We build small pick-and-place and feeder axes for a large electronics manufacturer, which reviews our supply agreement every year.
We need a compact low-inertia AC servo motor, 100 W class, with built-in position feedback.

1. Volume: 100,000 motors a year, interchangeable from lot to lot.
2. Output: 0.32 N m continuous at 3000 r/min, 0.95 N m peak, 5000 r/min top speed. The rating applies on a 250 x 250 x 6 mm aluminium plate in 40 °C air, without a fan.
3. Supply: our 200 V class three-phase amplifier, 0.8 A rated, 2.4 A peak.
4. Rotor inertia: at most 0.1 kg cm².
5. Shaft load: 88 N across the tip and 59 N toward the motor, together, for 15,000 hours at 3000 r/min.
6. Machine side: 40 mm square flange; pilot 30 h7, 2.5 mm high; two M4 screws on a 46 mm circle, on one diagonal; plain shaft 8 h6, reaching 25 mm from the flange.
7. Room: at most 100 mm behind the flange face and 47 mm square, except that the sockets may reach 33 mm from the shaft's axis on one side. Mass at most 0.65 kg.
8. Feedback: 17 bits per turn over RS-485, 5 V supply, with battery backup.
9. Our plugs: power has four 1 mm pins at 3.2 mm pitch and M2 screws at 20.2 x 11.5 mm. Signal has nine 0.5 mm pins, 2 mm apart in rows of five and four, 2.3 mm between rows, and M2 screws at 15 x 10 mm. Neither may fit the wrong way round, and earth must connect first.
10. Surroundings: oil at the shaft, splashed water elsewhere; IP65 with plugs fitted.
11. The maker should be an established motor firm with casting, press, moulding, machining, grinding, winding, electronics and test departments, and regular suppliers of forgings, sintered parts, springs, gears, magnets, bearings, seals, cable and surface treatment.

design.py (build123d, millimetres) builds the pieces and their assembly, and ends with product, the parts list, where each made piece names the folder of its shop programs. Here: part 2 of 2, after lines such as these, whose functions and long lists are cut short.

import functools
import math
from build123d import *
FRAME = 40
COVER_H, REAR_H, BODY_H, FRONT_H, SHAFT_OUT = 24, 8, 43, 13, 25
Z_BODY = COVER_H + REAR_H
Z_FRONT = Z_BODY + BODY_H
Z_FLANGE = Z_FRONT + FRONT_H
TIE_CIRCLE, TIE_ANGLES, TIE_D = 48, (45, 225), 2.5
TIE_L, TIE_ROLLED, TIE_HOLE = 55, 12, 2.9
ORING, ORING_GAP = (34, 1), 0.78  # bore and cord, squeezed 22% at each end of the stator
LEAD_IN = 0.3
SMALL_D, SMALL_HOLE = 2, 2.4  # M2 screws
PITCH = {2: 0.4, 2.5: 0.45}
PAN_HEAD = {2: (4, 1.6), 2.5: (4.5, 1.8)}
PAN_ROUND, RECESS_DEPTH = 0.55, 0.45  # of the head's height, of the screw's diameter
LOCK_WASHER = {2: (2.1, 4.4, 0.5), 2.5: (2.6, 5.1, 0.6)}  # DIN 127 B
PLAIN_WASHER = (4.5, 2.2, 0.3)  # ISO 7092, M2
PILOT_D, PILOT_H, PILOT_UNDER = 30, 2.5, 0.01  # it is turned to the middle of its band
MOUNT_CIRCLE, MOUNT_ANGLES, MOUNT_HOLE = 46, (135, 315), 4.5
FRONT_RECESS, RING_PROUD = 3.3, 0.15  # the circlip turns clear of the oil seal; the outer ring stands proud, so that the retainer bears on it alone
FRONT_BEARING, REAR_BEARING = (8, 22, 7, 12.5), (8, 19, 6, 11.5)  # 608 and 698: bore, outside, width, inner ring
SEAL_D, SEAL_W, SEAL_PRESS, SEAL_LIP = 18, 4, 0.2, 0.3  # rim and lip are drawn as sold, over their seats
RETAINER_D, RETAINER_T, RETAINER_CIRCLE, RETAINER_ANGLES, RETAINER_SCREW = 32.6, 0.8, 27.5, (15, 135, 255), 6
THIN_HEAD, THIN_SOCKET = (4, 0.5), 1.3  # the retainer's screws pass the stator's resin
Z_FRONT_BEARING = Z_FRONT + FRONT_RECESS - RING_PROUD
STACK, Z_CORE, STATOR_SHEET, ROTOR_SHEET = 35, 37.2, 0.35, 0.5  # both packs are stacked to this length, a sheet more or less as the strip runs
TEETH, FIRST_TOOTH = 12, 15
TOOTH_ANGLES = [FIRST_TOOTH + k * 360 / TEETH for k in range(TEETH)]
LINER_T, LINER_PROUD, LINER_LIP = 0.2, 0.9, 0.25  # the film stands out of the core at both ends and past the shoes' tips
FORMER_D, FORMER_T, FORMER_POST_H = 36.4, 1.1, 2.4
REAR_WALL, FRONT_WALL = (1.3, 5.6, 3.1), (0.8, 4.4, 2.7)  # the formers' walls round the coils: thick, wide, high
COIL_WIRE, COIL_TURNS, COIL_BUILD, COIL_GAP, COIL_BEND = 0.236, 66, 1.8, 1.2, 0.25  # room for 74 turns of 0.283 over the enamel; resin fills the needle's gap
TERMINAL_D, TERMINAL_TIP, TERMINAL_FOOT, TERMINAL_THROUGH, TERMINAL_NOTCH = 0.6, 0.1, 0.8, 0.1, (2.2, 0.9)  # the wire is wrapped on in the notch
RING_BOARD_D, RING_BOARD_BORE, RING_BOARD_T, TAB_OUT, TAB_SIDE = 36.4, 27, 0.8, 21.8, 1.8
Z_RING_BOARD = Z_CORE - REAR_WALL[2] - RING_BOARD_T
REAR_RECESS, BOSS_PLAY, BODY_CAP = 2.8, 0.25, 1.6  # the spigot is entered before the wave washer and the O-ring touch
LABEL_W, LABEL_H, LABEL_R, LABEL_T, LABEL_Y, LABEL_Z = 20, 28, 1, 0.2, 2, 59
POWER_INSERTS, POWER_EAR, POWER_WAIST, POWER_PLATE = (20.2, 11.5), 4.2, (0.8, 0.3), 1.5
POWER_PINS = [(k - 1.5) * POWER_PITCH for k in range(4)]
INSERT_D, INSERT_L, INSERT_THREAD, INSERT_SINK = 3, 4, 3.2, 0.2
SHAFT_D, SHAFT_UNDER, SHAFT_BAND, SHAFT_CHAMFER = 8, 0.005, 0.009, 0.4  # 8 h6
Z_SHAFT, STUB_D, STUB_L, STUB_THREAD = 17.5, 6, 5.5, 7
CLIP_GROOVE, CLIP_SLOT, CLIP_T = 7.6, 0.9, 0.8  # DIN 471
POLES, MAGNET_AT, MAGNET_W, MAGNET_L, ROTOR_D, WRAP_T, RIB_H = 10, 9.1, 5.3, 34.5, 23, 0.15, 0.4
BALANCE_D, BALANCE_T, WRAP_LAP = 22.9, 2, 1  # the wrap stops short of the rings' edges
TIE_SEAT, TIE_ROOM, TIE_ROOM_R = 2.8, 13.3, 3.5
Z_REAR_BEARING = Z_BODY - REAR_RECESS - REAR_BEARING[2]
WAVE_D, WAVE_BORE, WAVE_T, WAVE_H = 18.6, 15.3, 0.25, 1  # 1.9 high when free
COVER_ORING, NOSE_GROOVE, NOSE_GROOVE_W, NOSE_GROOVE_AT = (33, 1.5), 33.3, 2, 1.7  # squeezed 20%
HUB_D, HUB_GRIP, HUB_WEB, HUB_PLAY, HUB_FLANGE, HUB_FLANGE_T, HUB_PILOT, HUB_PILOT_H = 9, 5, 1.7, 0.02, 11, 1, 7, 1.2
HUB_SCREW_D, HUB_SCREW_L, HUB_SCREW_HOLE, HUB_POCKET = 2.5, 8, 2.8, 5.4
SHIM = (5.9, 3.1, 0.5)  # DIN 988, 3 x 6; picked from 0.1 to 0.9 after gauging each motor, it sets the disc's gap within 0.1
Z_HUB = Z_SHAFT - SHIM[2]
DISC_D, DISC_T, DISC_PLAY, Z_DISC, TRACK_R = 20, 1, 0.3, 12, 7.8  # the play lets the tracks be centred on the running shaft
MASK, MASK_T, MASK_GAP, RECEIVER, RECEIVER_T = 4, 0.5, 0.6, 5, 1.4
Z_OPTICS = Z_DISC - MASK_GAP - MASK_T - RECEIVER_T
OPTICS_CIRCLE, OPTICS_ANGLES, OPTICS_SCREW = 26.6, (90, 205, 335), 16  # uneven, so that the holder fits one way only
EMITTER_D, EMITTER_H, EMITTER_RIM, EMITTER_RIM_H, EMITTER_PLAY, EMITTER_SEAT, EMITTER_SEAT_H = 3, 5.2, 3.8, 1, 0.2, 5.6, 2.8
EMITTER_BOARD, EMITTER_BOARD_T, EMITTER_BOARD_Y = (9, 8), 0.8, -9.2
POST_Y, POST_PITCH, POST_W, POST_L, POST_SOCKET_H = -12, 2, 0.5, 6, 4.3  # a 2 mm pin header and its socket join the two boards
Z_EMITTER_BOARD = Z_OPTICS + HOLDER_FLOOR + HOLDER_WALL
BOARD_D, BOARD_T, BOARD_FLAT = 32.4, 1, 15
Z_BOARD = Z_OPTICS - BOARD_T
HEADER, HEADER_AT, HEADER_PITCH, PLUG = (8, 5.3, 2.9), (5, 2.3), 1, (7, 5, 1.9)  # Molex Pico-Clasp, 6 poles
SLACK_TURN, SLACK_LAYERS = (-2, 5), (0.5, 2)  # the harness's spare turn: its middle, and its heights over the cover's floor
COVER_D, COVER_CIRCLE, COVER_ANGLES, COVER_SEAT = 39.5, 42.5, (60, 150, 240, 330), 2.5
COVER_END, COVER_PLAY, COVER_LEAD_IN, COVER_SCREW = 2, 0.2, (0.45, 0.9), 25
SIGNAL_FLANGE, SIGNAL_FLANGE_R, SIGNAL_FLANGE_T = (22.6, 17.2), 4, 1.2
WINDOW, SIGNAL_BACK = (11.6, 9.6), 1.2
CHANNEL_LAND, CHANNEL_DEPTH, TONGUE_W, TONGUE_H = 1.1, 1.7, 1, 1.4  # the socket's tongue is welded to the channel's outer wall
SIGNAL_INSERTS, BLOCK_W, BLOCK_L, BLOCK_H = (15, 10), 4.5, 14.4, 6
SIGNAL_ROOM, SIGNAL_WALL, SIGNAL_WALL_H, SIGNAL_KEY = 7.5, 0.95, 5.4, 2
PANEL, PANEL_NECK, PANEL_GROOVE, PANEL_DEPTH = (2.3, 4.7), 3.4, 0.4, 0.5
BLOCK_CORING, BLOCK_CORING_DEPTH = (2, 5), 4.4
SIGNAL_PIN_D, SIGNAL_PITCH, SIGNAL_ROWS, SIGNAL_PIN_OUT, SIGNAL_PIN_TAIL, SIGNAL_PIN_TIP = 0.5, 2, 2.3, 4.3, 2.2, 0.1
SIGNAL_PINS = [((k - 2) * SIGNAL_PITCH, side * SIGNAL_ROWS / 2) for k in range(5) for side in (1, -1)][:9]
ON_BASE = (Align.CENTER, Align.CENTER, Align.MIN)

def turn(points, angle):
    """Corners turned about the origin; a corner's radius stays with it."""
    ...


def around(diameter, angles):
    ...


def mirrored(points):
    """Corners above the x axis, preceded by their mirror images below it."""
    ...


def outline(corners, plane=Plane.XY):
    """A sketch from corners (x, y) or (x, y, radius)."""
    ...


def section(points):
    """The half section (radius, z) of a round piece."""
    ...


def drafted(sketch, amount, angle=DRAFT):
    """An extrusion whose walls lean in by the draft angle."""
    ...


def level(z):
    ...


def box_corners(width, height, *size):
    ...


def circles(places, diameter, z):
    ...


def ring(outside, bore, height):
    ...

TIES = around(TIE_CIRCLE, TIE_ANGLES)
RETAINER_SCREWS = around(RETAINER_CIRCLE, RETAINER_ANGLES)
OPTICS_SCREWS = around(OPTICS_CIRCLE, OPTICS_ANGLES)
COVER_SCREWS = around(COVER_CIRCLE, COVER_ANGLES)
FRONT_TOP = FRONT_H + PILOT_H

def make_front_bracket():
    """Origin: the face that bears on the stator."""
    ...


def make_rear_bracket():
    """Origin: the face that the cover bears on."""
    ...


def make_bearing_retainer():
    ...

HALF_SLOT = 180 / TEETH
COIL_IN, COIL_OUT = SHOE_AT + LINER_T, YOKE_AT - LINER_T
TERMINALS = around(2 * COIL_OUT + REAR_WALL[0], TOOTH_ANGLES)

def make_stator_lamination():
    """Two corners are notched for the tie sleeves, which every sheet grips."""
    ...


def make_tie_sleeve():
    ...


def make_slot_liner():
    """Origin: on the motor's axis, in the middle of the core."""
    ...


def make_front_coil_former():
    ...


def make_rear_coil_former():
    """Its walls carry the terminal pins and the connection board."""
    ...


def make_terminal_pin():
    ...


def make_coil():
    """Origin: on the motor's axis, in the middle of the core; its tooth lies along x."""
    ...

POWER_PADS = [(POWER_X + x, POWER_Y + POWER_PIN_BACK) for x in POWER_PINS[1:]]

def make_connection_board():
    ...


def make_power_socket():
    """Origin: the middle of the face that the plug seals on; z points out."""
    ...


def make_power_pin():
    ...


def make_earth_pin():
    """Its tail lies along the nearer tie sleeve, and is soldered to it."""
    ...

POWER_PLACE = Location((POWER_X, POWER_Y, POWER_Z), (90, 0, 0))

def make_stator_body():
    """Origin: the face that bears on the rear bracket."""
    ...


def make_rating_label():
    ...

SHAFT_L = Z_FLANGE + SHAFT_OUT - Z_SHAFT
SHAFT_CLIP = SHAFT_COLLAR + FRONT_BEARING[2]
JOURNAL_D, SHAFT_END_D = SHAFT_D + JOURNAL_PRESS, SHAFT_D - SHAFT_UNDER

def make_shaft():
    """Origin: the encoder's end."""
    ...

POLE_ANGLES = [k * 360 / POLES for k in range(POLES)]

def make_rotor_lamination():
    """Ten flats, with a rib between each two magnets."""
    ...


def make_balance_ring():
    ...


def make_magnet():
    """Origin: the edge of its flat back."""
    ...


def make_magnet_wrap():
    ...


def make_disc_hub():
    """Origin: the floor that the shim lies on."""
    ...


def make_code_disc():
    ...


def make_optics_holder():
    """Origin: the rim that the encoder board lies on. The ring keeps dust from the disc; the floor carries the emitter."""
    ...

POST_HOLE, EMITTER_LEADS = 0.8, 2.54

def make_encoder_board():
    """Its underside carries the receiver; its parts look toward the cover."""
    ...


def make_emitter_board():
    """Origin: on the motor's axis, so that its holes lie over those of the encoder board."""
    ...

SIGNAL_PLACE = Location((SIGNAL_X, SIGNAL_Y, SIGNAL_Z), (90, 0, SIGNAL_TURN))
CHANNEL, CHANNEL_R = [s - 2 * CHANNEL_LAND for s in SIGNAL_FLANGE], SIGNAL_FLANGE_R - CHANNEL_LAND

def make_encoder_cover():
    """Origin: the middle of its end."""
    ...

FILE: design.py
def make_encoder_socket():
    """Origin: the middle of the flange's back; z points out."""
    inner, outer = (SIGNAL_INSERTS[0] - BLOCK_W) / 2, (SIGNAL_INSERTS[0] + BLOCK_W) / 2
    floor = level(SIGNAL_FLANGE_T)
    with BuildPart() as socket:
        extrude(outline(box_corners(*SIGNAL_FLANGE, SIGNAL_FLANGE_R)), SIGNAL_FLANGE_T)
        add(drafted(outline(box_corners(*(s - 0.2 for s in WINDOW), 1)), -SIGNAL_BACK))
        with BuildSketch():  # the tongue as welded, without the 0.3 of its shear joint that melts away
            RectangleRounded(*CHANNEL, CHANNEL_R)
            RectangleRounded(*(s - 2 * TONGUE_W for s in CHANNEL), CHANNEL_R - TONGUE_W, mode=Mode.SUBTRACT)
        extrude(amount=-TONGUE_H)
        chamfer(socket.faces().sort_by(Axis.Z)[0].outer_wire().edges(), LEAD_IN)
        for angle in (0, 180):  # each block carries two inserts
            add(drafted(outline(turn(mirrored([(outer, BLOCK_L / 2, 2), (inner, BLOCK_L / 2, 0.4)]), angle), floor), BLOCK_H - SIGNAL_FLANGE_T))
            wall = [(x, y + (SIGNAL_ROOM + SIGNAL_WALL) / 2) for x, y in box_corners(2 * inner + 1, SIGNAL_WALL)]
            add(drafted(outline(turn(wall, angle), floor), SIGNAL_WALL_H - SIGNAL_FLANGE_T))
            coring = [(x + SIGNAL_INSERTS[0] / 2, y, 0.5) for x, y in box_corners(*BLOCK_CORING)]
            add(drafted(outline(turn(coring, angle)), BLOCK_CORING_DEPTH), mode=Mode.SUBTRACT)
        key = Pos(inner - SIGNAL_KEY / 2 + 0.2, (SIGNAL_KEY - SIGNAL_ROOM) / 2 - 0.3)  # the plug fits one way only
        add(drafted(key * outline(box_corners(SIGNAL_KEY + 0.6, SIGNAL_KEY + 0.6), floor), SIGNAL_WALL_H - SIGNAL_FLANGE_T))
        add(drafted(key * outline(box_corners(1.2, 1.2), level(SIGNAL_WALL_H)), -2), mode=Mode.SUBTRACT)
        with BuildSketch(level(BLOCK_H)):  # a framed panel between the inserts, its neck toward the pins
            for grow, mode in ((2 * PANEL_GROOVE, Mode.ADD), (0, Mode.SUBTRACT)):
                Rectangle(SIGNAL_INSERTS[0], PANEL_NECK + grow, mode=mode)
                with GridLocations(SIGNAL_INSERTS[0] - 0.3, 0, 2, 1):
                    Rectangle(*(s + grow for s in PANEL), mode=mode)
        extrude(amount=-PANEL_DEPTH, mode=Mode.SUBTRACT)
        with BuildSketch(floor):  # recesses for the plug's guides
            with GridLocations(0, SIGNAL_ROOM - 1.4, 1, 2):
                Rectangle(5, 1.2)
        extrude(amount=-0.8, mode=Mode.SUBTRACT)
        extrude(circles(box_corners(*SIGNAL_INSERTS), INSERT_D, BLOCK_H), -INSERT_L, mode=Mode.SUBTRACT)
        with Locations(*[(u, v, -SIGNAL_BACK) for u, v in SIGNAL_PINS]):
            Cylinder(SIGNAL_PIN_D / 2, SIGNAL_BACK + SIGNAL_FLANGE_T, align=ON_BASE, mode=Mode.SUBTRACT)
    return socket.part


def make_encoder_pin():
    with BuildPart() as pin:
        revolve(section([(0, -SIGNAL_PIN_TAIL), (SIGNAL_PIN_D / 2, -SIGNAL_PIN_TAIL, SIGNAL_PIN_TIP), (SIGNAL_PIN_D / 2, SIGNAL_PIN_OUT, SIGNAL_PIN_TIP), (0, SIGNAL_PIN_OUT)]), Axis.Z)
    return pin.part


# Bought parts

def ball_track(bearing):
    """Radius of the balls' circle, and of a ball."""
    bore, outside = bearing[:2]
    return (bore + outside) / 4, (outside - bore) / 7


def make_inner_ring(bearing):
    bore, _, width, land = bearing
    track, ball = ball_track(bearing)
    with BuildPart() as race:
        revolve(section([(bore / 2, 0, LEAD_IN), (land / 2, 0), (land / 2, width), (bore / 2, width, LEAD_IN)]), Axis.Z)
        with Locations((0, 0, width / 2)):
            Torus(track, ball + 0.01, mode=Mode.SUBTRACT)
    return race.part


def make_outer_ring(bearing):
    """With its balls and both shields."""
    _, outside, width, land = bearing
    track, ball = ball_track(bearing)
    inner, rim, shield = land / 2 + 0.1, track + 0.6 * ball, 0.3
    side = [(rim, 2 * shield), (inner, 2 * shield), (inner, shield), (rim, shield), (rim, 0), (outside / 2, 0, LEAD_IN)]
    with BuildPart() as race:
        revolve(section(side + [(r, width - z, *edge) for r, z, *edge in side[::-1]]), Axis.Z)
        with Locations((0, 0, width / 2)):
            Torus(track, ball)  # the balls and their cage as one ring
    return race.part


def make_oil_seal():
    """Origin: its back, on the bracket's shoulder. The sprung lip faces the oil outside."""
    shaft, rim = (SHAFT_D - SEAL_LIP) / 2, (SEAL_D + SEAL_PRESS) / 2
    case = [(rim, 0, LEAD_IN), (rim, SEAL_W, LEAD_IN), (rim - 1.2, SEAL_W), (rim - 1.2, 1.2)]
    lip = [(shaft + a, z) for a, z in ((1.6, 1.2), (1.4, 1.7), (1.5, 2.1), (1.5, 3.1), (1.8, 3.2), (1.8, 3.5), (1.5, 3.8), (1.1, 3.8), (0, 2.9), (1, 1.2), (1.2, 0))]
    with BuildPart() as seal:
        revolve(section(case + lip), Axis.Z)
        with Locations((0, 0, 2.6)):
            Torus(shaft + 1.7, 0.35)
    return seal.part


def make_o_ring(bore, cord):
    with BuildPart() as seal:
        Torus((bore + cord) / 2, cord / 2)
    return seal.part


def make_wave_washer():
    wave = (WAVE_H - WAVE_T) / 2
    rims = [Edge.make_spline([(*around(d, [a])[0], wave * (1 + math.cos(math.radians(3 * a)))) for a in range(0, 360, 10)], periodic=True) for d in (WAVE_BORE, WAVE_D)]
    with BuildPart() as washer:
        extrude(Face.make_surface_from_curves(*rims), WAVE_T, dir=(0, 0, 1))
    return washer.part


def make_circlip():
    inner, lug, lug_w, back, gap, hole = CLIP_GROOVE / 2, 3.2, 2.4, 1.5, 1.8, 1.2
    across = (gap + lug_w) / 2
    with BuildPart() as clip:
        with BuildSketch():
            with Locations((0, 0.2 * back)):
                Circle(inner + 0.8 * back)
            with Locations((-across, -0.6 * inner), (across, -0.6 * inner)):
                Rectangle(lug_w, inner + lug, align=(Align.CENTER, Align.MAX))
            Circle(inner + lug, mode=Mode.INTERSECT)
            Circle(inner, mode=Mode.SUBTRACT)
            Rectangle(gap, inner + 2 * lug, align=(Align.CENTER, Align.MAX), mode=Mode.SUBTRACT)
            with Locations(*[(x, -math.sqrt((inner + lug - hole) ** 2 - across ** 2)) for x in (-across, across)]):
                Circle(hole / 2, mode=Mode.SUBTRACT)
        extrude(amount=CLIP_T)
    return clip.part


def pan_screw_profile(d, length):
    head, high = PAN_HEAD[d]
    return [(0, -length), (0.38 * d, -length), (d / 2, 0.12 * d - length), (d / 2, 0), (head / 2, 0), (head / 2, high, PAN_ROUND * high), (0, high)]


def cross_recess(d):
    return [c for angle in range(0, 360, 90) for c in turn([(0.5 * d, -0.12 * d), (0.5 * d, 0.12 * d), (0.2 * d, 0.2 * d)], angle)]


def make_pan_screw(d, length):
    with BuildPart() as screw:
        revolve(outline(pan_screw_profile(d, length), Plane.XZ), Axis.Z)
        extrude(outline(cross_recess(d), level(PAN_HEAD[d][1])), -RECESS_DEPTH * d, mode=Mode.SUBTRACT)
    return screw.part


def make_tie_screw():
    return make_pan_screw(TIE_D, TIE_L)


def make_retainer_screw():
    d, (head, high) = SMALL_D, THIN_HEAD
    with BuildPart() as screw:
        revolve(section([(0, -RETAINER_SCREW), (d / 2, -RETAINER_SCREW, 0.2), (d / 2, 0), (head / 2, 0), (head / 2, high, 0.1), (0, high)]), Axis.Z)
        with BuildSketch(level(high)):
            RegularPolygon(THIN_SOCKET / 2, 6, major_radius=False)
        extrude(amount=-RECESS_DEPTH * d, mode=Mode.SUBTRACT)
    return screw.part


def make_hub_screw():
    d = HUB_SCREW_D
    with BuildPart() as screw:
        revolve(section([(0, -HUB_SCREW_L), (d / 2, -HUB_SCREW_L, LEAD_IN), (d / 2, 0), (0.9 * d, 0), (0.9 * d, d, 0.2), (0, d)]), Axis.Z)
        with BuildSketch(level(d)):
            RegularPolygon(0.4 * d, 6, major_radius=False)
        extrude(amount=-0.55 * d, mode=Mode.SUBTRACT)
    return screw.part


def make_lock_washer(d):
    bore, outside, thick = LOCK_WASHER[d]
    with BuildPart() as washer:
        add(ring(outside, bore, thick))
        with Locations(Location((outside / 2, 0, thick / 2), (30, 0, 0))):
            Box(outside * 0.75, 0.2, 4 * thick, mode=Mode.SUBTRACT)
    return washer.part


def make_insert():
    with BuildPart() as insert:  # without the knurl that the plastic sets round
        revolve(section([(SMALL_D / 2, 0, INSERT_SINK), (SMALL_D / 2, -INSERT_THREAD), (0, -INSERT_THREAD), (0, -INSERT_L), (INSERT_D / 2, -INSERT_L), (INSERT_D / 2, 0)]), Axis.Z)
    return insert.part


def make_emitter():
    """Origin: under its rim; the leads are clipped behind the board."""
    r = EMITTER_D / 2
    with BuildPart() as emitter:
        revolve(outline([(0, 0), (EMITTER_RIM / 2, 0), (EMITTER_RIM / 2, EMITTER_RIM_H), (r, EMITTER_RIM_H), (r, EMITTER_H, 0.9 * r), (0, EMITTER_H)], Plane.XZ), Axis.Z)
        with BuildSketch():
            with GridLocations(EMITTER_LEADS, 0, 2, 1):
                Rectangle(0.5, 0.5)
        extrude(amount=-EMITTER_BOARD_T - 0.5)
    return emitter.part


def make_emitter_header():
    """Origin: the face on its board."""
    with BuildPart() as header:
        Box(2 * POST_PITCH, POST_PITCH, POST_PITCH, align=ON_BASE)
        with BuildSketch(level(-EMITTER_BOARD_T - 0.5)):
            with GridLocations(POST_PITCH, 0, 2, 1):
                Rectangle(POST_W, POST_W)
        extrude(amount=0.5 + EMITTER_BOARD_T + POST_PITCH + POST_L)
    return header.part


def make_emitter_socket():
    """Origin: the face on its board. A funnel leads each post in between its contact springs."""
    with BuildPart() as socket:
        Box(2 * POST_PITCH, POST_PITCH, POST_SOCKET_H, align=ON_BASE)
        with GridLocations(POST_PITCH, 0, 2, 1):
            Box(POST_W, POST_W, POST_SOCKET_H, align=ON_BASE, mode=Mode.SUBTRACT)
        chamfer([edge for wire in socket.faces().sort_by(Axis.Z)[-1].inner_wires() for edge in wire.edges()], POST_W)
        with BuildSketch(level(-BOARD_T - 0.5)):
            with GridLocations(POST_PITCH, 0, 2, 1):
                Rectangle(POST_W, POST_W)
        extrude(amount=BOARD_T + 1)
    return socket.part


def make_chip(side, height):
    with BuildPart() as chip:
        Box(side, side, height, align=ON_BASE)
    return chip.part


def make_header():
    """Its mouth looks along +y; a slot in its roof takes the plug's key."""
    with BuildPart() as header:
        Box(*HEADER, align=ON_BASE)
        with Locations((0, HEADER[1] / 2, HEADER[2] / 2)):
            Box(PLUG[0], PLUG[1] + 1, PLUG[2], mode=Mode.SUBTRACT)
            with Locations((0, 0, PLUG[2] / 2)):
                Box(2, PLUG[1] + 1, HEADER[2], align=ON_BASE, mode=Mode.SUBTRACT)
    return header.part


def make_plug():
    with BuildPart() as plug:
        Box(*PLUG)
        with Locations((0, 0, PLUG[2] / 2)):
            Box(1.8, PLUG[1], 0.4, align=ON_BASE)
    return plug.part


if __name__ == "__main__":
    def behind(x, y, z):
        """The place of a part that looks toward the rear."""
        return Location((x, y, z), (0, 180, 0))

    def on_tooth(angle):
        return Location((0, 0, Z_CORE + STACK / 2), (0, 0, angle))

    def layers(sheet):
        return [Pos(0, 0, Z_CORE + k * sheet) for k in range(round(STACK / sheet))]

    stator_sheet, rotor_sheet, sleeve, liner, coil, terminal = make_stator_lamination(), make_rotor_lamination(), make_tie_sleeve(), make_slot_liner(), make_coil(), make_terminal_pin()
    magnet, balance, o_ring, insert, power_pin, signal_pin = make_magnet(), make_balance_ring(), make_o_ring(*ORING), make_insert(), make_power_pin(), make_encoder_pin()
    tie_screw, cover_screw = make_tie_screw(), make_pan_screw(SMALL_D, COVER_SCREW)
    retainer_screw, optics_screw = make_retainer_screw(), make_pan_screw(SMALL_D, OPTICS_SCREW)
    tie_washer, small_washer, plain_washer = make_lock_washer(TIE_D), make_lock_washer(SMALL_D), ring(*PLAIN_WASHER)
    o_ring_heights = (Z_FRONT + FRONT_RECESS - ORING_GAP / 2, Z_BODY - REAR_RECESS + ORING_GAP / 2)
    plug_y, plug_z = HEADER_AT[1] + HEADER[1] / 2 - 0.5, Z_BOARD - HEADER[2] / 2

    assembly = Compound(children=[
        Pos(0, 0, Z_FRONT) * make_front_bracket(),  # Front bracket-1
        Pos(0, 0, Z_FRONT_BEARING) * make_outer_ring(FRONT_BEARING),  # Front bearing outer ring-1
        Pos(0, 0, Z_FRONT_BEARING) * make_inner_ring(FRONT_BEARING),  # Front bearing inner ring-1
        Pos(0, 0, Z_FRONT_BEARING - RETAINER_T) * make_bearing_retainer(),  # Bearing retainer-1
        *[behind(x, y, Z_FRONT_BEARING - RETAINER_T) * retainer_screw for x, y in RETAINER_SCREWS],  # Retainer screw
        Pos(0, 0, Z_FRONT + FRONT_TOP - SEAL_W) * make_oil_seal(),  # Oil seal-1
        *[Pos(0, 0, z) * o_ring for z in o_ring_heights],  # O-ring
        Pos(0, 0, Z_BODY) * make_stator_body(),  # Stator body-1
        *[layer * stator_sheet for layer in layers(STATOR_SHEET)],  # Stator lamination
        *[Pos(x, y, Z_BODY) * sleeve for x, y in TIES],  # Tie sleeve
        *[on_tooth(a - HALF_SLOT) * liner for a in TOOTH_ANGLES],  # Slot liner
        Pos(0, 0, Z_CORE + STACK) * make_front_coil_former(),  # Front coil former-1
        Pos(0, 0, Z_CORE) * make_rear_coil_former(),  # Rear coil former-1
        *[Pos(x, y, Z_RING_BOARD - TERMINAL_THROUGH) * terminal for x, y in TERMINALS],  # Terminal pin
        *[on_tooth(a) * coil for a in TOOTH_ANGLES],  # Coil
        Pos(0, 0, Z_RING_BOARD) * make_connection_board(),  # Connection board-1
        POWER_PLACE * make_power_socket(),  # Power socket-1
        POWER_PLACE * Pos(POWER_PINS[0], 0, 0) * make_earth_pin(),  # Earth pin-1
        *[POWER_PLACE * Pos(x, 0, 0) * power_pin for x in POWER_PINS[1:]],  # Power pin
        *[POWER_PLACE * Pos(x, y, 0) * insert for x, y in box_corners(*POWER_INSERTS)],  # Insert
        Plane((FRAME / 2, LABEL_Y, LABEL_Z), x_dir=(0, 1, 0), z_dir=(1, 0, 0)).location * make_rating_label(),  # Rating label-1
        Pos(0, 0, Z_SHAFT) * make_shaft(),  # Shaft-1
        *[layer * rotor_sheet for layer in layers(ROTOR_SHEET)],  # Rotor lamination
        *[Pos(0, 0, z) * balance for z in (Z_CORE + STACK, Z_CORE - BALANCE_T)],  # Balance ring
        *[Rot(0, 0, a) * Pos(MAGNET_AT, 0, Z_CORE + (STACK - MAGNET_L) / 2) * magnet for a in POLE_ANGLES],  # Magnet
        Pos(0, 0, Z_CORE - WRAP_LAP) * make_magnet_wrap(),  # Magnet wrap-1
        Pos(0, 0, Z_SHAFT + SHAFT_CLIP) * make_circlip(),  # Circlip-1
        Pos(0, 0, Z_REAR_BEARING) * make_outer_ring(REAR_BEARING),  # Rear bearing outer ring-1
        Pos(0, 0, Z_REAR_BEARING) * make_inner_ring(REAR_BEARING),  # Rear bearing inner ring-1
        Pos(0, 0, Z_REAR_BEARING - WAVE_H) * make_wave_washer(),  # Wave washer-1
        Pos(0, 0, COVER_H) * make_rear_bracket(),  # Rear bracket-1
        *[behind(x, y, COVER_H + TIE_SEAT) * tie_washer for x, y in TIES],  # Tie washer
        *[behind(x, y, COVER_H + TIE_SEAT - LOCK_WASHER[TIE_D][2]) * tie_screw for x, y in TIES],  # Tie screw
        Pos(0, 0, Z_OPTICS) * make_optics_holder(),  # Optics holder-1
        Pos(0, 0, Z_EMITTER_BOARD) * make_emitter_board(),  # Emitter board-1
        behind(0, -TRACK_R, Z_EMITTER_BOARD) * make_emitter(),  # Emitter-1
        behind(0, POST_Y, Z_EMITTER_BOARD) * make_emitter_header(),  # Emitter header-1
        Pos(0, 0, Z_HUB) * ring(*SHIM),  # Gap shim-1
        Pos(0, 0, Z_HUB) * make_disc_hub(),  # Disc hub-1
        Pos(0, 0, Z_DISC) * make_code_disc(),  # Code disc-1
        behind(0, 0, Z_HUB - HUB_WEB) * make_lock_washer(HUB_SCREW_D),  # Hub lock washer-1
        behind(0, 0, Z_HUB - HUB_WEB - LOCK_WASHER[HUB_SCREW_D][2]) * make_hub_screw(),  # Hub screw-1
        behind(0, 0, Z_OPTICS) * make_encoder_board(),  # Encoder board-1
        Pos(0, -TRACK_R, Z_OPTICS) * make_chip(RECEIVER, RECEIVER_T),  # Receiver-1
        Pos(0, -TRACK_R, Z_OPTICS + RECEIVER_T) * make_chip(MASK, MASK_T),  # Slit mask-1
        Pos(0, POST_Y, Z_OPTICS) * make_emitter_socket(),  # Emitter socket-1
        behind(*HEADER_AT, Z_BOARD) * make_header(),  # Harness header-1
        behind(HEADER_AT[0], plug_y, plug_z) * make_plug(),  # Harness plug-1
        *[behind(x, y, Z_BOARD) * small_washer for x, y in OPTICS_SCREWS],  # Optics washer
        *[behind(x, y, Z_BOARD - LOCK_WASHER[SMALL_D][2]) * optics_screw for x, y in OPTICS_SCREWS],  # Optics screw
        Pos(0, 0, COVER_H - NOSE_GROOVE_AT) * make_o_ring(*COVER_ORING),  # Cover O-ring-1
        Pos(0, 0, 0) * make_encoder_cover(),  # Encoder cover-1
        SIGNAL_PLACE * make_encoder_socket(),  # Encoder socket-1
        *[SIGNAL_PLACE * Pos(u, v, 0) * signal_pin for u, v in SIGNAL_PINS],  # Encoder pin
        *[SIGNAL_PLACE * Pos(u, v, BLOCK_H) * insert for u, v in box_corners(*SIGNAL_INSERTS)],  # Insert
        *[behind(x, y, COVER_SEAT) * plain_washer for x, y in COVER_SCREWS],  # Plain washer
        *[behind(x, y, COVER_SEAT - PLAIN_WASHER[2]) * small_washer for x, y in COVER_SCREWS],  # Cover washer
        *[behind(x, y, COVER_SEAT - PLAIN_WASHER[2] - LOCK_WASHER[SMALL_D][2]) * cover_screw for x, y in COVER_SCREWS],  # Cover screw
    ])

    def copies(piece, count, first=1):
        return [f"{piece}-{k}" for k in range(first, first + count)]

    def made(name, material, finish, **more):
        return {name: {"folder": name.lower().replace(" ", "_"), "material": material, "finish": finish, **more}}

    def screw_thread(d, start, end):
        return [{"male": True, "d": d, "pitch": PITCH[d], "from": [0, 0, -start], "to": [0, 0, -end]}]

    def bought(name, sold_as, material, finish, grams, **more):
        return {name: {"bought": sold_as, "material": material, "finish": finish, "grams": grams, **more}}

    def motor_bearing(size):
        """C3, so that play is left on the k5 journal with the rotor hotter than the bracket."""
        return {"bought": f"BEARING {size} 2Z C3, polyurea-ester grease to 160 C", "material": "steel"}

    def put(parts, way, travel):
        return {"put": parts if isinstance(parts, list) else [parts], "from": list(way), "travel": travel}

    def stacked(sheets, way, travel):
        return [put(sheet, way, travel) for sheet in sheets]

    def wire(d, colour, *stations):
        return {"d": d, "finish": colour, "through": [["frame", list(at), list(way)] for at, way in stations]}

    FRONT, REAR, OUT, IN, LEFT, RIGHT = (0, 0, 1), (0, 0, -1), (0, -1, 0), (0, 1, 0), (-1, 0, 0), (1, 0, 0)
    stator_sheets, rotor_sheets = copies("Stator lamination", len(layers(STATOR_SHEET))), copies("Rotor lamination", len(layers(ROTOR_SHEET)))
    liners, coils, terminals, magnets = copies("Slot liner", TEETH), copies("Coil", TEETH), copies("Terminal pin", TEETH), copies("Magnet", POLES)
    formers, sleeves = ["Rear coil former-1", "Front coil former-1"], copies("Tie sleeve", len(TIES))
    power_pins, signal_pins = copies("Power pin", len(POWER_PADS)), copies("Encoder pin", len(SIGNAL_PINS))
    power_inserts, signal_inserts = copies("Insert", 4), copies("Insert", 4, 5)
    front_bearing, rear_bearing = ([f"{end} bearing {race} ring-1" for race in ("outer", "inner")] for end in ("Front", "Rear"))

    # The needle wraps the wire on a terminal pin, winds that tooth, crosses the slot's end, winds the next tooth and wraps off on its pin
    z_wrap, coil_middle = Z_RING_BOARD + RING_BOARD_T + TERMINAL_NOTCH[1] / 2, (COIL_IN + COIL_OUT) / 2
    coil_leads = [wire(COIL_WIRE, "copper", *[((x * radius, y * radius, z_wrap), (x, y, 0)) for radius in (COIL_OUT - 1, COIL_OUT + REAR_WALL[0] / 2)]) for x, y in around(2, TOOTH_ANGLES)]
    crossovers = [wire(COIL_WIRE, "copper", *[((*around(2 * coil_middle, [a + HALF_SLOT + step])[0], Z_CORE - FORMER_T - COIL_WIRE), (*around(2, [a + HALF_SLOT + step + 90])[0], 0)) for step in (-4, 4)])
                  for a in TOOTH_ANGLES[::2]]

    def harness_wire(pole, pin, colour):
        """From a pin's tail, once round the cover's floor so that the cover can be laid aside, into the plug."""
        u, v = SIGNAL_PINS[pin - 1]
        x, y, z = (SIGNAL_PLACE * Pos(u, v, -SIGNAL_PIN_TAIL)).position
        lane, back = HEADER_AT[0] + (pole - 2.5) * HEADER_PITCH, plug_y + PLUG[1] / 2
        (middle, far), (low, high) = SLACK_TURN, (COVER_END + layer for layer in SLACK_LAYERS)
        radius, rise = lane - middle, (plug_z - high) / 2
        return wire(0.5, f"{colour} plastic", ((x, y, z), IN), ((x, y + 2.4 + v / 2, z - 2.2 - v / 2), (0, 0.4, -1)), ((x, -13.5, 6.6 + v / 4), (0, 1, -0.8)), ((lane, -7, low), IN),
                    ((lane, far, low), IN), ((middle, far + radius, low), LEFT), ((middle - radius, far, low), OUT), ((middle - radius, 0, low), OUT),
                    ((middle, -radius, high), RIGHT), ((lane, 0, high), IN), ((lane, back, high), IN), ((lane, back + rise, high + rise), FRONT), ((lane, back, plug_z), OUT))

    harness = [harness_wire(pole, *lead) for pole, lead in enumerate(((2, "brown"), (3, "red"), (4, "violet"), (5, "blue"), (6, "black"), (9, "green")))]

    product = {
        "name": "100 W low-inertia AC servo motor",
        "yearly": 100000,
        "pieces": {
            **made("Front bracket", "aluminium A380", "aluminium"),
            **made("Rear bracket", "aluminium A380", "#0e0f10 paint"),
            **made("Bearing retainer", "structural steel S355", "zinc steel"),

            **made("Stator body", "bakelite, mineral-filled", "#25282a plastic"),  # at least 1.5 W/mK, to carry the coils' heat
            **made("Stator lamination", "electrical steel M270-35A", "steel"),
            **made("Rotor lamination", "electrical steel M400-50A", "steel"),
            **made("Tie sleeve", "brass C260", "brass"),
            **made("Front coil former", "PBT-GF30 V0", "#e8e2cf plastic"),
            **made("Rear coil former", "PBT-GF30 V0", "#e8e2cf plastic"),
            **made("Terminal pin", "brass C260", "tin"),
            **made("Connection board", "FR4", "green plastic"),
            **made("Power socket", "PBT-GF30 V0", "#141516 plastic"),
            **made("Power pin", "brass C260", "gold"),
            **made("Earth pin", "brass C260", "gold"),
            **made("Rating label", "PET", "#b9bcbe plastic"),
            **made("Shaft", "steel C45", "bright steel"),
            **made("Balance ring", "brass C260", "brass"),
            **made("Disc hub", "stainless steel 303", "stainless steel"),
            **made("Optics holder", "PBT-GF30", "black plastic"),
            **made("Encoder board", "FR4", "green plastic"),
            **made("Emitter board", "FR4", "green plastic"),
            **made("Encoder cover", "PBT-GF30 V0", "#232527 plastic"),
            **made("Encoder socket", "PBT-GF30 V0", "#1d1f21 plastic"),
            **made("Encoder pin", "brass C260", "gold"),
            **made("Tie screw", "cold-heading steel C10C", "zinc steel", threads=screw_thread(TIE_D, TIE_L - TIE_ROLLED, TIE_L)),
            **bought("Coil", f"enamelled copper wire {COIL_WIRE} mm, grade 2, class 155: motor winding of {COIL_TURNS} turns, 200 V 0.8 A", "copper", "copper", 2.3),
            **bought("Slot liner", f"polyester slot insulation film {LINER_T} thick, IEC 60674, class 130, from the roll", "PET", "white plastic", 0.155),
            **bought("Magnet", f"neodymium rotor magnet N48SH, loaf {MAGNET_L} x {MAGNET_W} x 2.4, nickel-plated", "neodymium", "nickel", 3.15),
            **bought("Magnet wrap", "glass-fibre banding tape with epoxy, 0.15 thick", "glass fibre", "#cdbf8a plastic", 0.75),
            "Front bearing outer ring": motor_bearing(608),
            "Front bearing inner ring": motor_bearing(608),
            "Rear bearing outer ring": motor_bearing(698),
            "Rear bearing inner ring": motor_bearing(698),
            **bought("Oil seal", "rotary shaft seal 8 x 18 x 4, type A, fkm", "rubber FKM", "black rubber", 1.9),
            "O-ring": {"bought": "ORING {}x{}".format(*ORING), "material": "rubber FKM"},
            "Cover O-ring": {"bought": "ORING {}x{}".format(*COVER_ORING), "material": "rubber FKM"},
            **bought("Wave washer", "wave spring washer for bearing 626, 18.6 x 15.3 x 0.25, 25 N", "spring steel", "bright steel", 0.172, flexible=True),
            **bought("Circlip", "shaft circlip DIN 471 8 x 0.8, groove 7.6 x 0.9", "spring steel", "blackened spring steel", 0.235, flexible=True),
            **bought("Cover screw", f"long pan head machine screw M{SMALL_D} x {COVER_SCREW}, cross recess", "zinc steel", "zinc steel", 0.7, threads=screw_thread(SMALL_D, 0, COVER_SCREW)),
            **bought("Retainer screw", f"extra low head socket screw M{SMALL_D} x {RETAINER_SCREW}, with a locking patch", "zinc steel", "zinc steel", 0.17,
                     threads=screw_thread(SMALL_D, 0, RETAINER_SCREW)),
            "Optics screw": {"bought": f"ISO7045 M{SMALL_D}x{OPTICS_SCREW}", "finish": "zinc steel"},
            "Hub screw": {"bought": f"ISO4762 M{HUB_SCREW_D}x{HUB_SCREW_L}"},
            **bought("Hub lock washer", "spring lock washer M2.5, DIN 127 B, 2.6 x 5.1 x 0.6", "zinc steel", "zinc steel", 0.07),
            **bought("Tie washer", "spring lock washer M2.5, DIN 127 B, 2.6 x 5.1 x 0.6", "zinc steel", "zinc steel", 0.07),
            **bought("Cover washer", "spring lock washer M2, DIN 127 B, 2.1 x 4.4 x 0.5", "zinc steel", "zinc steel", 0.04),
            **bought("Optics washer", "spring lock washer M2, DIN 127 B, 2.1 x 4.4 x 0.5", "zinc steel", "zinc steel", 0.04),
            **bought("Plain washer", "small plain washer M2, ISO 7092, 2.2 x 4.5 x 0.3", "zinc steel", "zinc steel", 0.028),
            **bought("Gap shim", "shim ring 3 x 6 x 0.5, steel, DIN 988", "steel strip, cold rolled", "steel", 0.08),
            **bought("Insert", f"closed-end moulded-in insert M{SMALL_D} x {INSERT_L}, knurled brass, nickel-plated", "brass", "nickel", 0.16,
                     threads=[{"male": False, "d": SMALL_D, "pitch": PITCH[SMALL_D], "from": [0, 0, 0], "to": [0, 0, -INSERT_THREAD]}]),
            **bought("Code disc", "encoder code disc 20 x 7.3 x 1, chrome on glass, nonius tracks for 17 bits", "glass", "clear", 0.7),
            **bought("Slit mask", "encoder reticle 4 x 4 x 0.5, chrome on glass", "glass", "clear", 0.02),
            **bought("Receiver", "photodiode array with sine and cosine amplifiers, 5 x 5, 3.3 V 10 mA, to 125 C", "epoxy", "#b08a4a plastic", 0.07),
            **bought("Emitter", "infrared LED in a 3 mm metal can with a glass collimating lens, 850 nm 20 mA, to 125 C", "glass", "clear", 0.15),
            **bought("Emitter header", "pin header 1 x 2, 2 mm pitch, posts 6 long, gilt, 1 A, to 125 C", "brass", "black plastic", 0.07),
            **bought("Emitter socket", "socket strip 1 x 2, 2 mm pitch, 4.3 high, gilt, 1 A, to 125 C", "phosphor bronze", "black plastic", 0.07),
            **bought("Harness header", "board connector Molex Pico-Clasp 202396-0607, 6 poles, 1 A, to 105 C", "PA6", "#efe9d8 plastic", 0.15),
            **bought("Harness plug", "crimp plug Molex Pico-Clasp 501330-0600, 6 poles, 1 A, to 105 C", "PA6", "white plastic", 0.08),
        },
        "bodies": {
            "frame": ["Front bracket-1"],
            "rotor": ["Shaft-1", *rotor_sheets, *copies("Balance ring", 2), *magnets, "Magnet wrap-1", "Circlip-1", front_bearing[1], rear_bearing[1],
                      "Gap shim-1", "Disc hub-1", "Code disc-1", "Hub lock washer-1", "Hub screw-1"],
        },
        "joins": [
            *[[a, b, "glue"] for stack in (stator_sheets, rotor_sheets) for a, b in zip(stack, stack[1:])],  # the sheets' bonding varnish is baked in the stack
            *[[tube, sheet, "press"] for tube in sleeves for sheet in stator_sheets],
            *[[formers[0], pin, "overmould"] for pin in terminals],
            *[[winding, former, "tie"] for winding in coils for former in formers],
            *[["Stator body-1", part, "overmould"]
              for part in (*stator_sheets, *sleeves, *liners, *formers, *coils, *terminals, *power_pins, *power_inserts, "Earth pin-1", "Connection board-1", "Power socket-1")],
            *[["Power socket-1", part, "overmould"] for part in power_inserts],
            *[[pin, "Power socket-1", "glue"] for pin in ("Earth pin-1", *power_pins)],  # epoxy seals the holes; the body's resin then holds the bent legs
            *[[pin, "Connection board-1", "solder"] for pin in (*power_pins, *terminals)],
            ["Earth pin-1", sleeves[1], "solder"],
            ["Rating label-1", "Stator body-1", "glue"],
            *[[part, "Shaft-1", "press"] for part in (*rotor_sheets, *copies("Balance ring", 2), front_bearing[1], rear_bearing[1])],
            *[["Magnet wrap-1", part, "glue"] for part in (*magnets, *copies("Balance ring", 2))],  # the torque goes by each magnet's own bond to all the sheets under it
            ["Oil seal-1", "Front bracket-1", "press"],
            ["Code disc-1", "Disc hub-1", "glue"],
            *[[part, "Emitter board-1", "solder"] for part in ("Emitter-1", "Emitter header-1")],
            ["Emitter board-1", "Optics holder-1", "glue"],
            *[[part, "Encoder board-1", "solder"] for part in ("Receiver-1", "Emitter socket-1", "Harness header-1")],
            ["Slit mask-1", "Receiver-1", "glue"],  # set under a microscope, true to the board's two peg holes
            ["Harness plug-1", "Harness header-1", "press"],  # the connector's friction lock, which two fingers undo
            ["Encoder socket-1", "Encoder cover-1", "weld"],  # ultrasonic, all round
            *[["Encoder socket-1", part, "overmould"] for part in (*signal_pins, *signal_inserts)],
        ],
        "joints": [{"name": "shaft", "type": "hinge", "on": "frame", "moves": "rotor", "at": [0, 0, Z_FLANGE], "axis": [0, 0, 1]}],
        "drives": [{"joint": "shaft", "by": [stator_sheets[len(stator_sheets) // 2], magnets[0]], "rated": 0.32, "peak": 0.95, "speed": 30000, "brake": False}],
        "tools": [{"on": "Shaft-1", "at": [0, 0, Z_FLANGE + SHAFT_OUT], "payload_kg": 6}],
        # Motor rail: three phases from the amplifier, 200 V class, 0.8 A rated and 2.4 A peak, by power pins 2 to 4, the connection board and the terminal pins to the coils.
        # 0.32 N m at 3000 r/min is the rating, with the flange on a 250 x 250 x 6 aluminium plate; the speed listed is the top one, 5000 r/min.
        # Earth: the earth pin is soldered to a tie sleeve. Every sheet of the core grips both sleeves, and each tie screw clamps bracket, sleeve and bracket, metal on metal.
        # Encoder rail: 5 V 0.1 A from the amplifier by encoder pins 3 and 6 and the harness; the board makes 3.3 V for its chips, the receiver and the emitter's header.
        # Encoder pins 4 and 5 are the RS-485 pair, 2 the 3.6 V battery, 9 the shield. There is no brake or fan; fuse, overload trip and stop circuit are the amplifier's.
        "cables": [*coil_leads, *crossovers, *harness],
        "order": [
            {"group": "stator", "steps": [
                {"put": stator_sheets[:1]}, *stacked(stator_sheets[1:], FRONT, 5), put(sleeves, FRONT, 45),
                put(liners, FRONT, 40),  # the winding line's inserter cuts the film, creases it and pushes it in
                {"group": "terminals", "steps": [{"put": terminals}, put(formers[0], FRONT, 5)]}, put("@terminals", REAR, 10), put(formers[1], FRONT, 10),
                *[{"put": coils[k:k + 2], "in_place": "wound"} for k in range(0, TEETH, 2)], put("Connection board-1", REAR, 10),
                {"group": "power socket", "steps": [{"put": power_inserts}, put("Power socket-1", OUT, 10), put(["Earth pin-1", *power_pins], IN, 10)]}, put("@power socket", FRONT, 45),
                put("Stator body-1", FRONT, 60),  # the body, like the rear former and both sockets, is moulded round what stands there, and is not slid on
            ]},
            {"group": "rotor", "steps": [
                {"group": "rotor core", "steps": [{"put": rotor_sheets[:1]}, *stacked(rotor_sheets[1:], FRONT, 5)]},
                {"put": ["Shaft-1"]}, *stacked(["Balance ring-1", "@rotor core", "Balance ring-2"], REAR, 60),
                *[put(part, (x, y, 0), 6) for part, (x, y) in zip(magnets, around(2, POLE_ANGLES))],
                {"put": ["Magnet wrap-1"], "in_place": "wound"}, put(rear_bearing, REAR, 15),
            ]},
            {"put": ["Front bracket-1"]}, put(front_bearing, REAR, 15), put("Bearing retainer-1", REAR, 10), put(copies("Retainer screw", 3), REAR, 12),
            put("@rotor", REAR, 45), put("Circlip-1", FRONT, 32), put("Oil seal-1", FRONT, 30), put("O-ring-1", REAR, 65),
            put("@stator", REAR, 65),  # its sleeves run on two guide rods in the tie screws' threads, while a centre holds the shaft's end against the magnets' pull
            {"group": "rear end", "steps": [{"put": ["Rear bracket-1"]}, put("Wave washer-1", FRONT, 12), put("O-ring-2", FRONT, 5), put("Cover O-ring-1", REAR, 5)]},
            put("@rear end", REAR, 18), put(copies("Tie washer", 2), REAR, 10), put(copies("Tie screw", 2), REAR, 60),  # flange sealant round the sleeves' ends and under the heads
            {"group": "optics", "steps": [
                {"group": "emitter", "steps": [{"put": ["Emitter board-1"]}, put(["Emitter-1", "Emitter header-1"], REAR, 5)]}, {"put": ["Optics holder-1"]}, put("@emitter", FRONT, 12)]},
            put("@optics", REAR, 10),
            {"group": "hub", "steps": [{"put": ["Disc hub-1"]}, put("Gap shim-1", FRONT, 8)]}, put("@hub", REAR, 15), put("Hub lock washer-1", REAR, 8), put("Hub screw-1", REAR, 15),  # with thread locker
            put("Code disc-1", REAR, 8),  # nudged under a microscope until its tracks run true within 0.005, then cured; the board stores its angle to the magnets and the error that is left
            {"group": "reader", "steps": [{"put": ["Encoder board-1"]}, put(["Receiver-1", "Emitter socket-1"], FRONT, 5), put("Slit mask-1", FRONT, 5), put("Harness header-1", REAR, 5)]},
            put("@reader", REAR, 8), put(copies("Optics washer", 3), REAR, 5), put(copies("Optics screw", 3), REAR, 20),
            put("Harness plug-1", IN, 3.5),  # by then the plug hangs by its wires from the finished cover, which lies beside the motor
            {"group": "cover", "steps": [
                {"group": "encoder socket", "steps": [{"put": signal_pins + signal_inserts}, put("Encoder socket-1", OUT, 8)]},
                {"put": ["Encoder cover-1"]}, put("@encoder socket", OUT, 8)]},
            put("@cover", REAR, 25), put(copies("Plain washer", 4), REAR, 5), put(copies("Cover washer", 4), REAR, 5), put(copies("Cover screw", 4), REAR, 30),  # to 0.06 N m, so that the lugs don't creep
            put("Rating label-1", RIGHT, 5),
        ],
        "show": [{"move": {"shaft": 90}, "seconds": 0.8}, {"move": {"shaft": 180}, "seconds": 0.8}, {"move": {"shaft": -180}, "seconds": 1.4},
                 {"move": {"shaft": 1440}, "seconds": 3, "steady": True}],
        "tolerances": {"Front bracket": {"features": [{"at": [PILOT_D / 2, 0, FRONT_H + PILOT_H / 2], "size": "h7"}]},
                       "Shaft": {"features": [{"at": [SHAFT_END_D / 2, 0, SHAFT_L - SHAFT_OUT / 2], "size": [round(SHAFT_UNDER - SHAFT_BAND, 3), SHAFT_UNDER]}]}},
        "stands": False,
        "mounted": ["Front bracket-1"],
        "spec": {"grams": 500, "size": [None, None, Z_FLANGE + SHAFT_OUT], "mates": [["Front bracket-1", f"PCD {MOUNT_CIRCLE}"]], "volts": 200, "watts": 100,
                 "ip": 65,  # with both plugs screwed on
                 "loads": [{"on": "Shaft-1", "newtons": 88, "way": [1, 0, 0], "at": [0, 0, Z_FLANGE + SHAFT_OUT]},
                           {"on": "Shaft-1", "newtons": 59, "way": [0, 0, -1], "at": [0, 0, Z_FLANGE + SHAFT_OUT]}, {"joint": "shaft", "newton_metres": 0.95}]},
    }
